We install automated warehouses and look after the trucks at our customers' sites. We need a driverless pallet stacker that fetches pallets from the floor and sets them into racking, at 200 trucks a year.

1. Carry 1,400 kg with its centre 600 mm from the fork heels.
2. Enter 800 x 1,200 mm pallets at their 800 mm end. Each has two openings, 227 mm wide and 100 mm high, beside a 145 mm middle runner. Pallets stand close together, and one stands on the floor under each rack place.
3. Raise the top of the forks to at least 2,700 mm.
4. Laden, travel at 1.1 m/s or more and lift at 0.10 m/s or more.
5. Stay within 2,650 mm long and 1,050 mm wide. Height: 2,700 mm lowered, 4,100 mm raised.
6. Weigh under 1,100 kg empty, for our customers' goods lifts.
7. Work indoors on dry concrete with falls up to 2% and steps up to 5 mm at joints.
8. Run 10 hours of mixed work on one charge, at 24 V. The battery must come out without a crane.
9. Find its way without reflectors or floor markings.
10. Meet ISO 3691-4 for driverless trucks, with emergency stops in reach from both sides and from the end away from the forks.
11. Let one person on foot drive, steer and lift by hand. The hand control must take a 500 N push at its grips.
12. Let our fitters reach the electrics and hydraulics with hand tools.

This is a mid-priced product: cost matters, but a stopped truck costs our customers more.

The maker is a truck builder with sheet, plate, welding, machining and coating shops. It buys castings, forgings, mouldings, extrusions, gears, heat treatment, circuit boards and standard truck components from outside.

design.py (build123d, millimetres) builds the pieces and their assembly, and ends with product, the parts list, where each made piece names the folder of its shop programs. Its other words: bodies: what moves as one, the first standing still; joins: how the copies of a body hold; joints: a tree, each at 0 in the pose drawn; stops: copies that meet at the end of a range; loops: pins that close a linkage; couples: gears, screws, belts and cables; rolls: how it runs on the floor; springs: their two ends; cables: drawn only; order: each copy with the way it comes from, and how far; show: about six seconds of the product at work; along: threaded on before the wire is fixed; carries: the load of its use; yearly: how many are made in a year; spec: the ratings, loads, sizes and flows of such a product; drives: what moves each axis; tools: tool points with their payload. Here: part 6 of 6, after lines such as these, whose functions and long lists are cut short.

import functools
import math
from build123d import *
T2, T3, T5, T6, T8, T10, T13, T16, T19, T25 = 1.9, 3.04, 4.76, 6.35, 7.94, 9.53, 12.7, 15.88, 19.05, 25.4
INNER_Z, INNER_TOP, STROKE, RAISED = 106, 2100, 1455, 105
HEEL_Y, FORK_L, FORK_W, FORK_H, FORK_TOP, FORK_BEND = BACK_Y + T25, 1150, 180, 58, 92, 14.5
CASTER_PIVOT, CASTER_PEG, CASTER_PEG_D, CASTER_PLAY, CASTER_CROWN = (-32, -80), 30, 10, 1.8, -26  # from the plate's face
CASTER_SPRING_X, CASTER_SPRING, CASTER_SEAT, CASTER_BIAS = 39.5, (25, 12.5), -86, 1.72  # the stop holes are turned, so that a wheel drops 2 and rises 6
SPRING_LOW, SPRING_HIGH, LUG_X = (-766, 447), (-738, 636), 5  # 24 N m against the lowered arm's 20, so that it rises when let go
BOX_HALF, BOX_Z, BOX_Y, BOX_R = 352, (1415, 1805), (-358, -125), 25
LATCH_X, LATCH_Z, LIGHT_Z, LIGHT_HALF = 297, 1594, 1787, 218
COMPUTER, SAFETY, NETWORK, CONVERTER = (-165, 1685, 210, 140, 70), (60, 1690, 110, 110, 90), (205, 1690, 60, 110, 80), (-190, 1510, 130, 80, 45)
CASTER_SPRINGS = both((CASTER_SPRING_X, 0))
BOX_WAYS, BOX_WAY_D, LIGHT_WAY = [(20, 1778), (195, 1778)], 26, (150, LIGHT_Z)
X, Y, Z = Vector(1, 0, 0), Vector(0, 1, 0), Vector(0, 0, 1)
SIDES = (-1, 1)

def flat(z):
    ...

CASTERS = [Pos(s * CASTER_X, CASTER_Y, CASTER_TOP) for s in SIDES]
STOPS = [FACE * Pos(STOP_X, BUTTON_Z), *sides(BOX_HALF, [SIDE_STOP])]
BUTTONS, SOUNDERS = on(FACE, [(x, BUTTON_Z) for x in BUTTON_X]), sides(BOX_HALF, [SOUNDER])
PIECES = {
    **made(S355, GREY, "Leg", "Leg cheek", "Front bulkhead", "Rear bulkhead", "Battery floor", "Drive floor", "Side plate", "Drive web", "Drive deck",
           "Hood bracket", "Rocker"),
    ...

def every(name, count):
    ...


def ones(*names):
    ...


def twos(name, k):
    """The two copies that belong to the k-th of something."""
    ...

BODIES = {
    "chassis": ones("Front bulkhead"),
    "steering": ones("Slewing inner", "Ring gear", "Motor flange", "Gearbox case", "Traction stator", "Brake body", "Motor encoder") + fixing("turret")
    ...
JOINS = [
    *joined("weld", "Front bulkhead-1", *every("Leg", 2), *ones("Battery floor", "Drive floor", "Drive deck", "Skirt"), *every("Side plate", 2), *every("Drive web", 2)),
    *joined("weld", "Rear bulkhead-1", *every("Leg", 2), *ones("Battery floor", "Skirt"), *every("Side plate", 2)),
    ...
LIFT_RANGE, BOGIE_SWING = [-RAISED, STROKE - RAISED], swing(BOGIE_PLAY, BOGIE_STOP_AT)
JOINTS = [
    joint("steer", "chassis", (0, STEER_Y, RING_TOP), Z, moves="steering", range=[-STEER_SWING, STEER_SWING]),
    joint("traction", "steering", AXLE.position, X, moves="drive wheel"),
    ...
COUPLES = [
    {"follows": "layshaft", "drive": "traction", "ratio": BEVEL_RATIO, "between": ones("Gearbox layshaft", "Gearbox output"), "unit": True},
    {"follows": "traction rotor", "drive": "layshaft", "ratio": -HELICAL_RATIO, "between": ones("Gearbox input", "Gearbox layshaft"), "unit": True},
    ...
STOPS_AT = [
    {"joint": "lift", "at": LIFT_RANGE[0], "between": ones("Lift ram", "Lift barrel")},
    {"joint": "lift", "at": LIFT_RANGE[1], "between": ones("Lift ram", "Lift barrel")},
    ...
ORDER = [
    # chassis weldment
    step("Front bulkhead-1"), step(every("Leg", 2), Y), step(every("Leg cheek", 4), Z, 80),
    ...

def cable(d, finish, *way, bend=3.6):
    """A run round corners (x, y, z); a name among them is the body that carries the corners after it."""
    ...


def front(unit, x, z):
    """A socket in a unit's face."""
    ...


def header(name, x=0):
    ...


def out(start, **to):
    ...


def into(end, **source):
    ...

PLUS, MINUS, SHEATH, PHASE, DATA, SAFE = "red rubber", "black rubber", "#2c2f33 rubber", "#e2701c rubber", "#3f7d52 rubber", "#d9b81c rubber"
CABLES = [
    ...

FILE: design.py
    cable(4, SHEATH, *out(Vector(LIGHT_WAY[0], BOX_Y[0] - T3, LIGHT_Z), y=-300), (140, -265, 1600), *into(header("light bar"), y=-255)),
    *[cable(4, SHEATH, *out((p * flat(-30)).position, x=s * 280), (s * 150, -225, 1610), *into(header(name), y=-225)) for s, p,
      name in zip(SIDES, SOUNDERS, ("left sounder", "right sounder"))],
    *[cable(4, SHEATH, *out((p * flat(-30)).position, y=-295), *into(header("buttons", 5 * k - 5), y=-240)) for k, p in enumerate(BUTTONS)],
    *[cable(5, SAFE, *out((p * flat(-39)).position, **leave), *into(front(SAFETY, x, -40), y=-305))
      for p, leave, x in zip(STOPS, ({"y": -295}, {"x": -270}, {"x": 270}), (0, -30, 30))],
]
PAYLOAD, LOAD_CENTRE = 1400, (0, HEEL_Y + 600, FORK_TOP + 2 * RAISED)

product = {
    "name": "Autonomous pallet stacker",
    "yearly": 200,
    "pieces": PIECES,
    "bodies": BODIES,
    "joins": JOINS,
    "joints": JOINTS,
    "couples": COUPLES,
    "stops": STOPS_AT,
    "loops": [{"between": ["gas spring rod", "tiller"], "at": [0, *SPRING_LOW], "axis": list(X)}],
    "springs": [{"copy": copy, "from": [f"caster {k}", list((p * Pos(x, 0, CASTER_CROWN)).position)], "to": [f"caster arm {k}", list((p * Pos(x, 0, CASTER_SEAT)).position)]}
                for k, p in enumerate(CASTERS, 1) for copy, (x, _) in zip(twos("Caster spring", k), CASTER_SPRINGS)],
    "rolls": {"along": list(Y), "driven_by": "traction",
              "wheels": [["traction", "Tyre-1"], *([f"caster wheel {k}", f"Caster wheel-{k}"] for k in (1, 2)),
                         *([f"load roller {k}", f"Load roller-{k}"] for k in (1, 2, 3, 4))]},
    "drives": [
        # 5 N m x 28 x 0.9; the brake gives 448 N m, which is 17% of the laden weight at the tyre
        {"joint": "traction", "by": ones("Traction stator", "Traction rotor"), "rated": 125, "peak": 310, "speed": 640, "brake": True},
        {"joint": "steer", "by": ones("Steering stator", "Steering rotor"), "rated": 230, "peak": 570, "speed": 84},  # 1.27 N m x 215.25 x 0.85
        # Both 40 mm rams together, at 16 MPa; what holds the load is the check valve and not a brake
        {"joint": "lift", "by": ones("Lift barrel", "Lift ram"), "rated": 38000, "peak": 40000, "speed": 58, "brake": True},
    ],
    "tools": [{"on": "Fork-1", "at": list(LOAD_CENTRE), "payload_kg": PAYLOAD}],
    "carries": [{"on": every("Fork", 2), "newtons": PAYLOAD * 9.81}],
    # Rails: 24 V power, 223 A rated and 367 A for seconds, from the battery (360 A, with its own 300 A fuse) by a 320 A plug and 50 mm2 cores through
    # the isolator (350 A) and the contactor (300 A) to the fuse holder; 24 V control, from ahead of the contactor through the 10 A fuse and the key switch;
    # isolated 24 V, 8 A, from the converter in the box; 5 V, 0.3 A, on the interface board. The charging socket's pins stand in the battery's own port.
    # The control rail also feeds the logic of both drives and the tiller head, by their bus leads, so that they stay alive when the contactor opens.
    # Traction motor (77 A, 190 A peak) and one output of its encoder: traction controller, by three 25 mm2 cores and a signal cable; 150 A fuse, 25 mm2 feed.
    # Steering motor (21 A, 52 A peak), zero sensor and tiller sensor: steering controller, by a cable each; 50 A fuse, 10 mm2 feed.
    # Pump motor (125 A): its own 150 A fuse and solenoid, by 25 mm2 cores.
    # Safety controller, in the box: three stop buttons, top limit, the mast's height encoder and the third button, which is the reset. The yellow loom
    # is its safe bus to the safety module, on the drive panel, whose inputs are bumper, nose scanner, two corner scanners, the motor encoder's second
    # output, steering encoder, tiller switch, the key switch's mode contacts and the contactor's mirror contact.
    # Two cut-off paths, each enough alone: (1) the contactor, which is proved open by its mirror contact before each start; (2) safe torque off of both
    # drives, and the module's contacts in the leads of brake, pump solenoid and lowering valve. These three are worked by the traction controller,
    # whose outputs reach the module in the lead of its safe torque off. Stop buttons and bumper open both paths, until the reset is pressed.
    # A scanner's field brakes the truck, and then opens the second path. The top limit opens the pump solenoid's contact alone.
    # Speed, direction and steering angle pick the fields. The corner scanners look under the forks at travel height and over the legs; their fields
    # cross 510 behind the body and reach 1,100 past the fork tips. With the forks under 200 or over 500, speed is held to 0.3 m/s.
    # Key at manual: the fields are muted while the tiller switch is in its driving band, and outside it the brake is on. Key at automatic: the tiller must be upright.
    # Fork height is the sum of the two draw wires, mast and carriage, so chain wear doesn't enter it. While the chains are taut both move alike;
    # 10 of difference within a lowering is a slack chain, which shuts the lowering valve and bars travel until the chains are taut again.
    # Both drives, safety module, tiller head, battery and the carriage's input module (tip and pallet sensors, carriage's height encoder): one CANopen
    # bus, from the terminal box to the computer by the violet loom.
    # Lidar, camera, radio, screen and safety controller: computer and network switch. Nose scanner and fork camera: Ethernet, by the data loom to the switch.
    # Light bar, sounders, blue spot and buttons: interface board. Nose lamp and gauge: terminal box, with the key on.
    "cables": CABLES,
    "order": ORDER,
    "show": [
        {"move": {"lift": LIFT_RANGE[0]}, "seconds": 0.7},
        {"move": {"traction": -350}, "seconds": 1.2},
        {"move": {"lift": 1150}, "seconds": 1.8},
        {"move": {"lift": 0}, "seconds": 1.4},
        {"move": {"traction": 0}, "seconds": 1.2},
        {"move": {"steer": 75, "tiller swivel": 50, "tiller": 45}, "seconds": 1},
        {"move": {"steer": -60, "tiller swivel": -40}, "seconds": 1},
        {"move": {"steer": 0, "tiller swivel": 0, "tiller": 0}, "seconds": 0.8},
    ],
    "spec": {"grams": 900000, "volts": 24, "run_hours": 10},
}
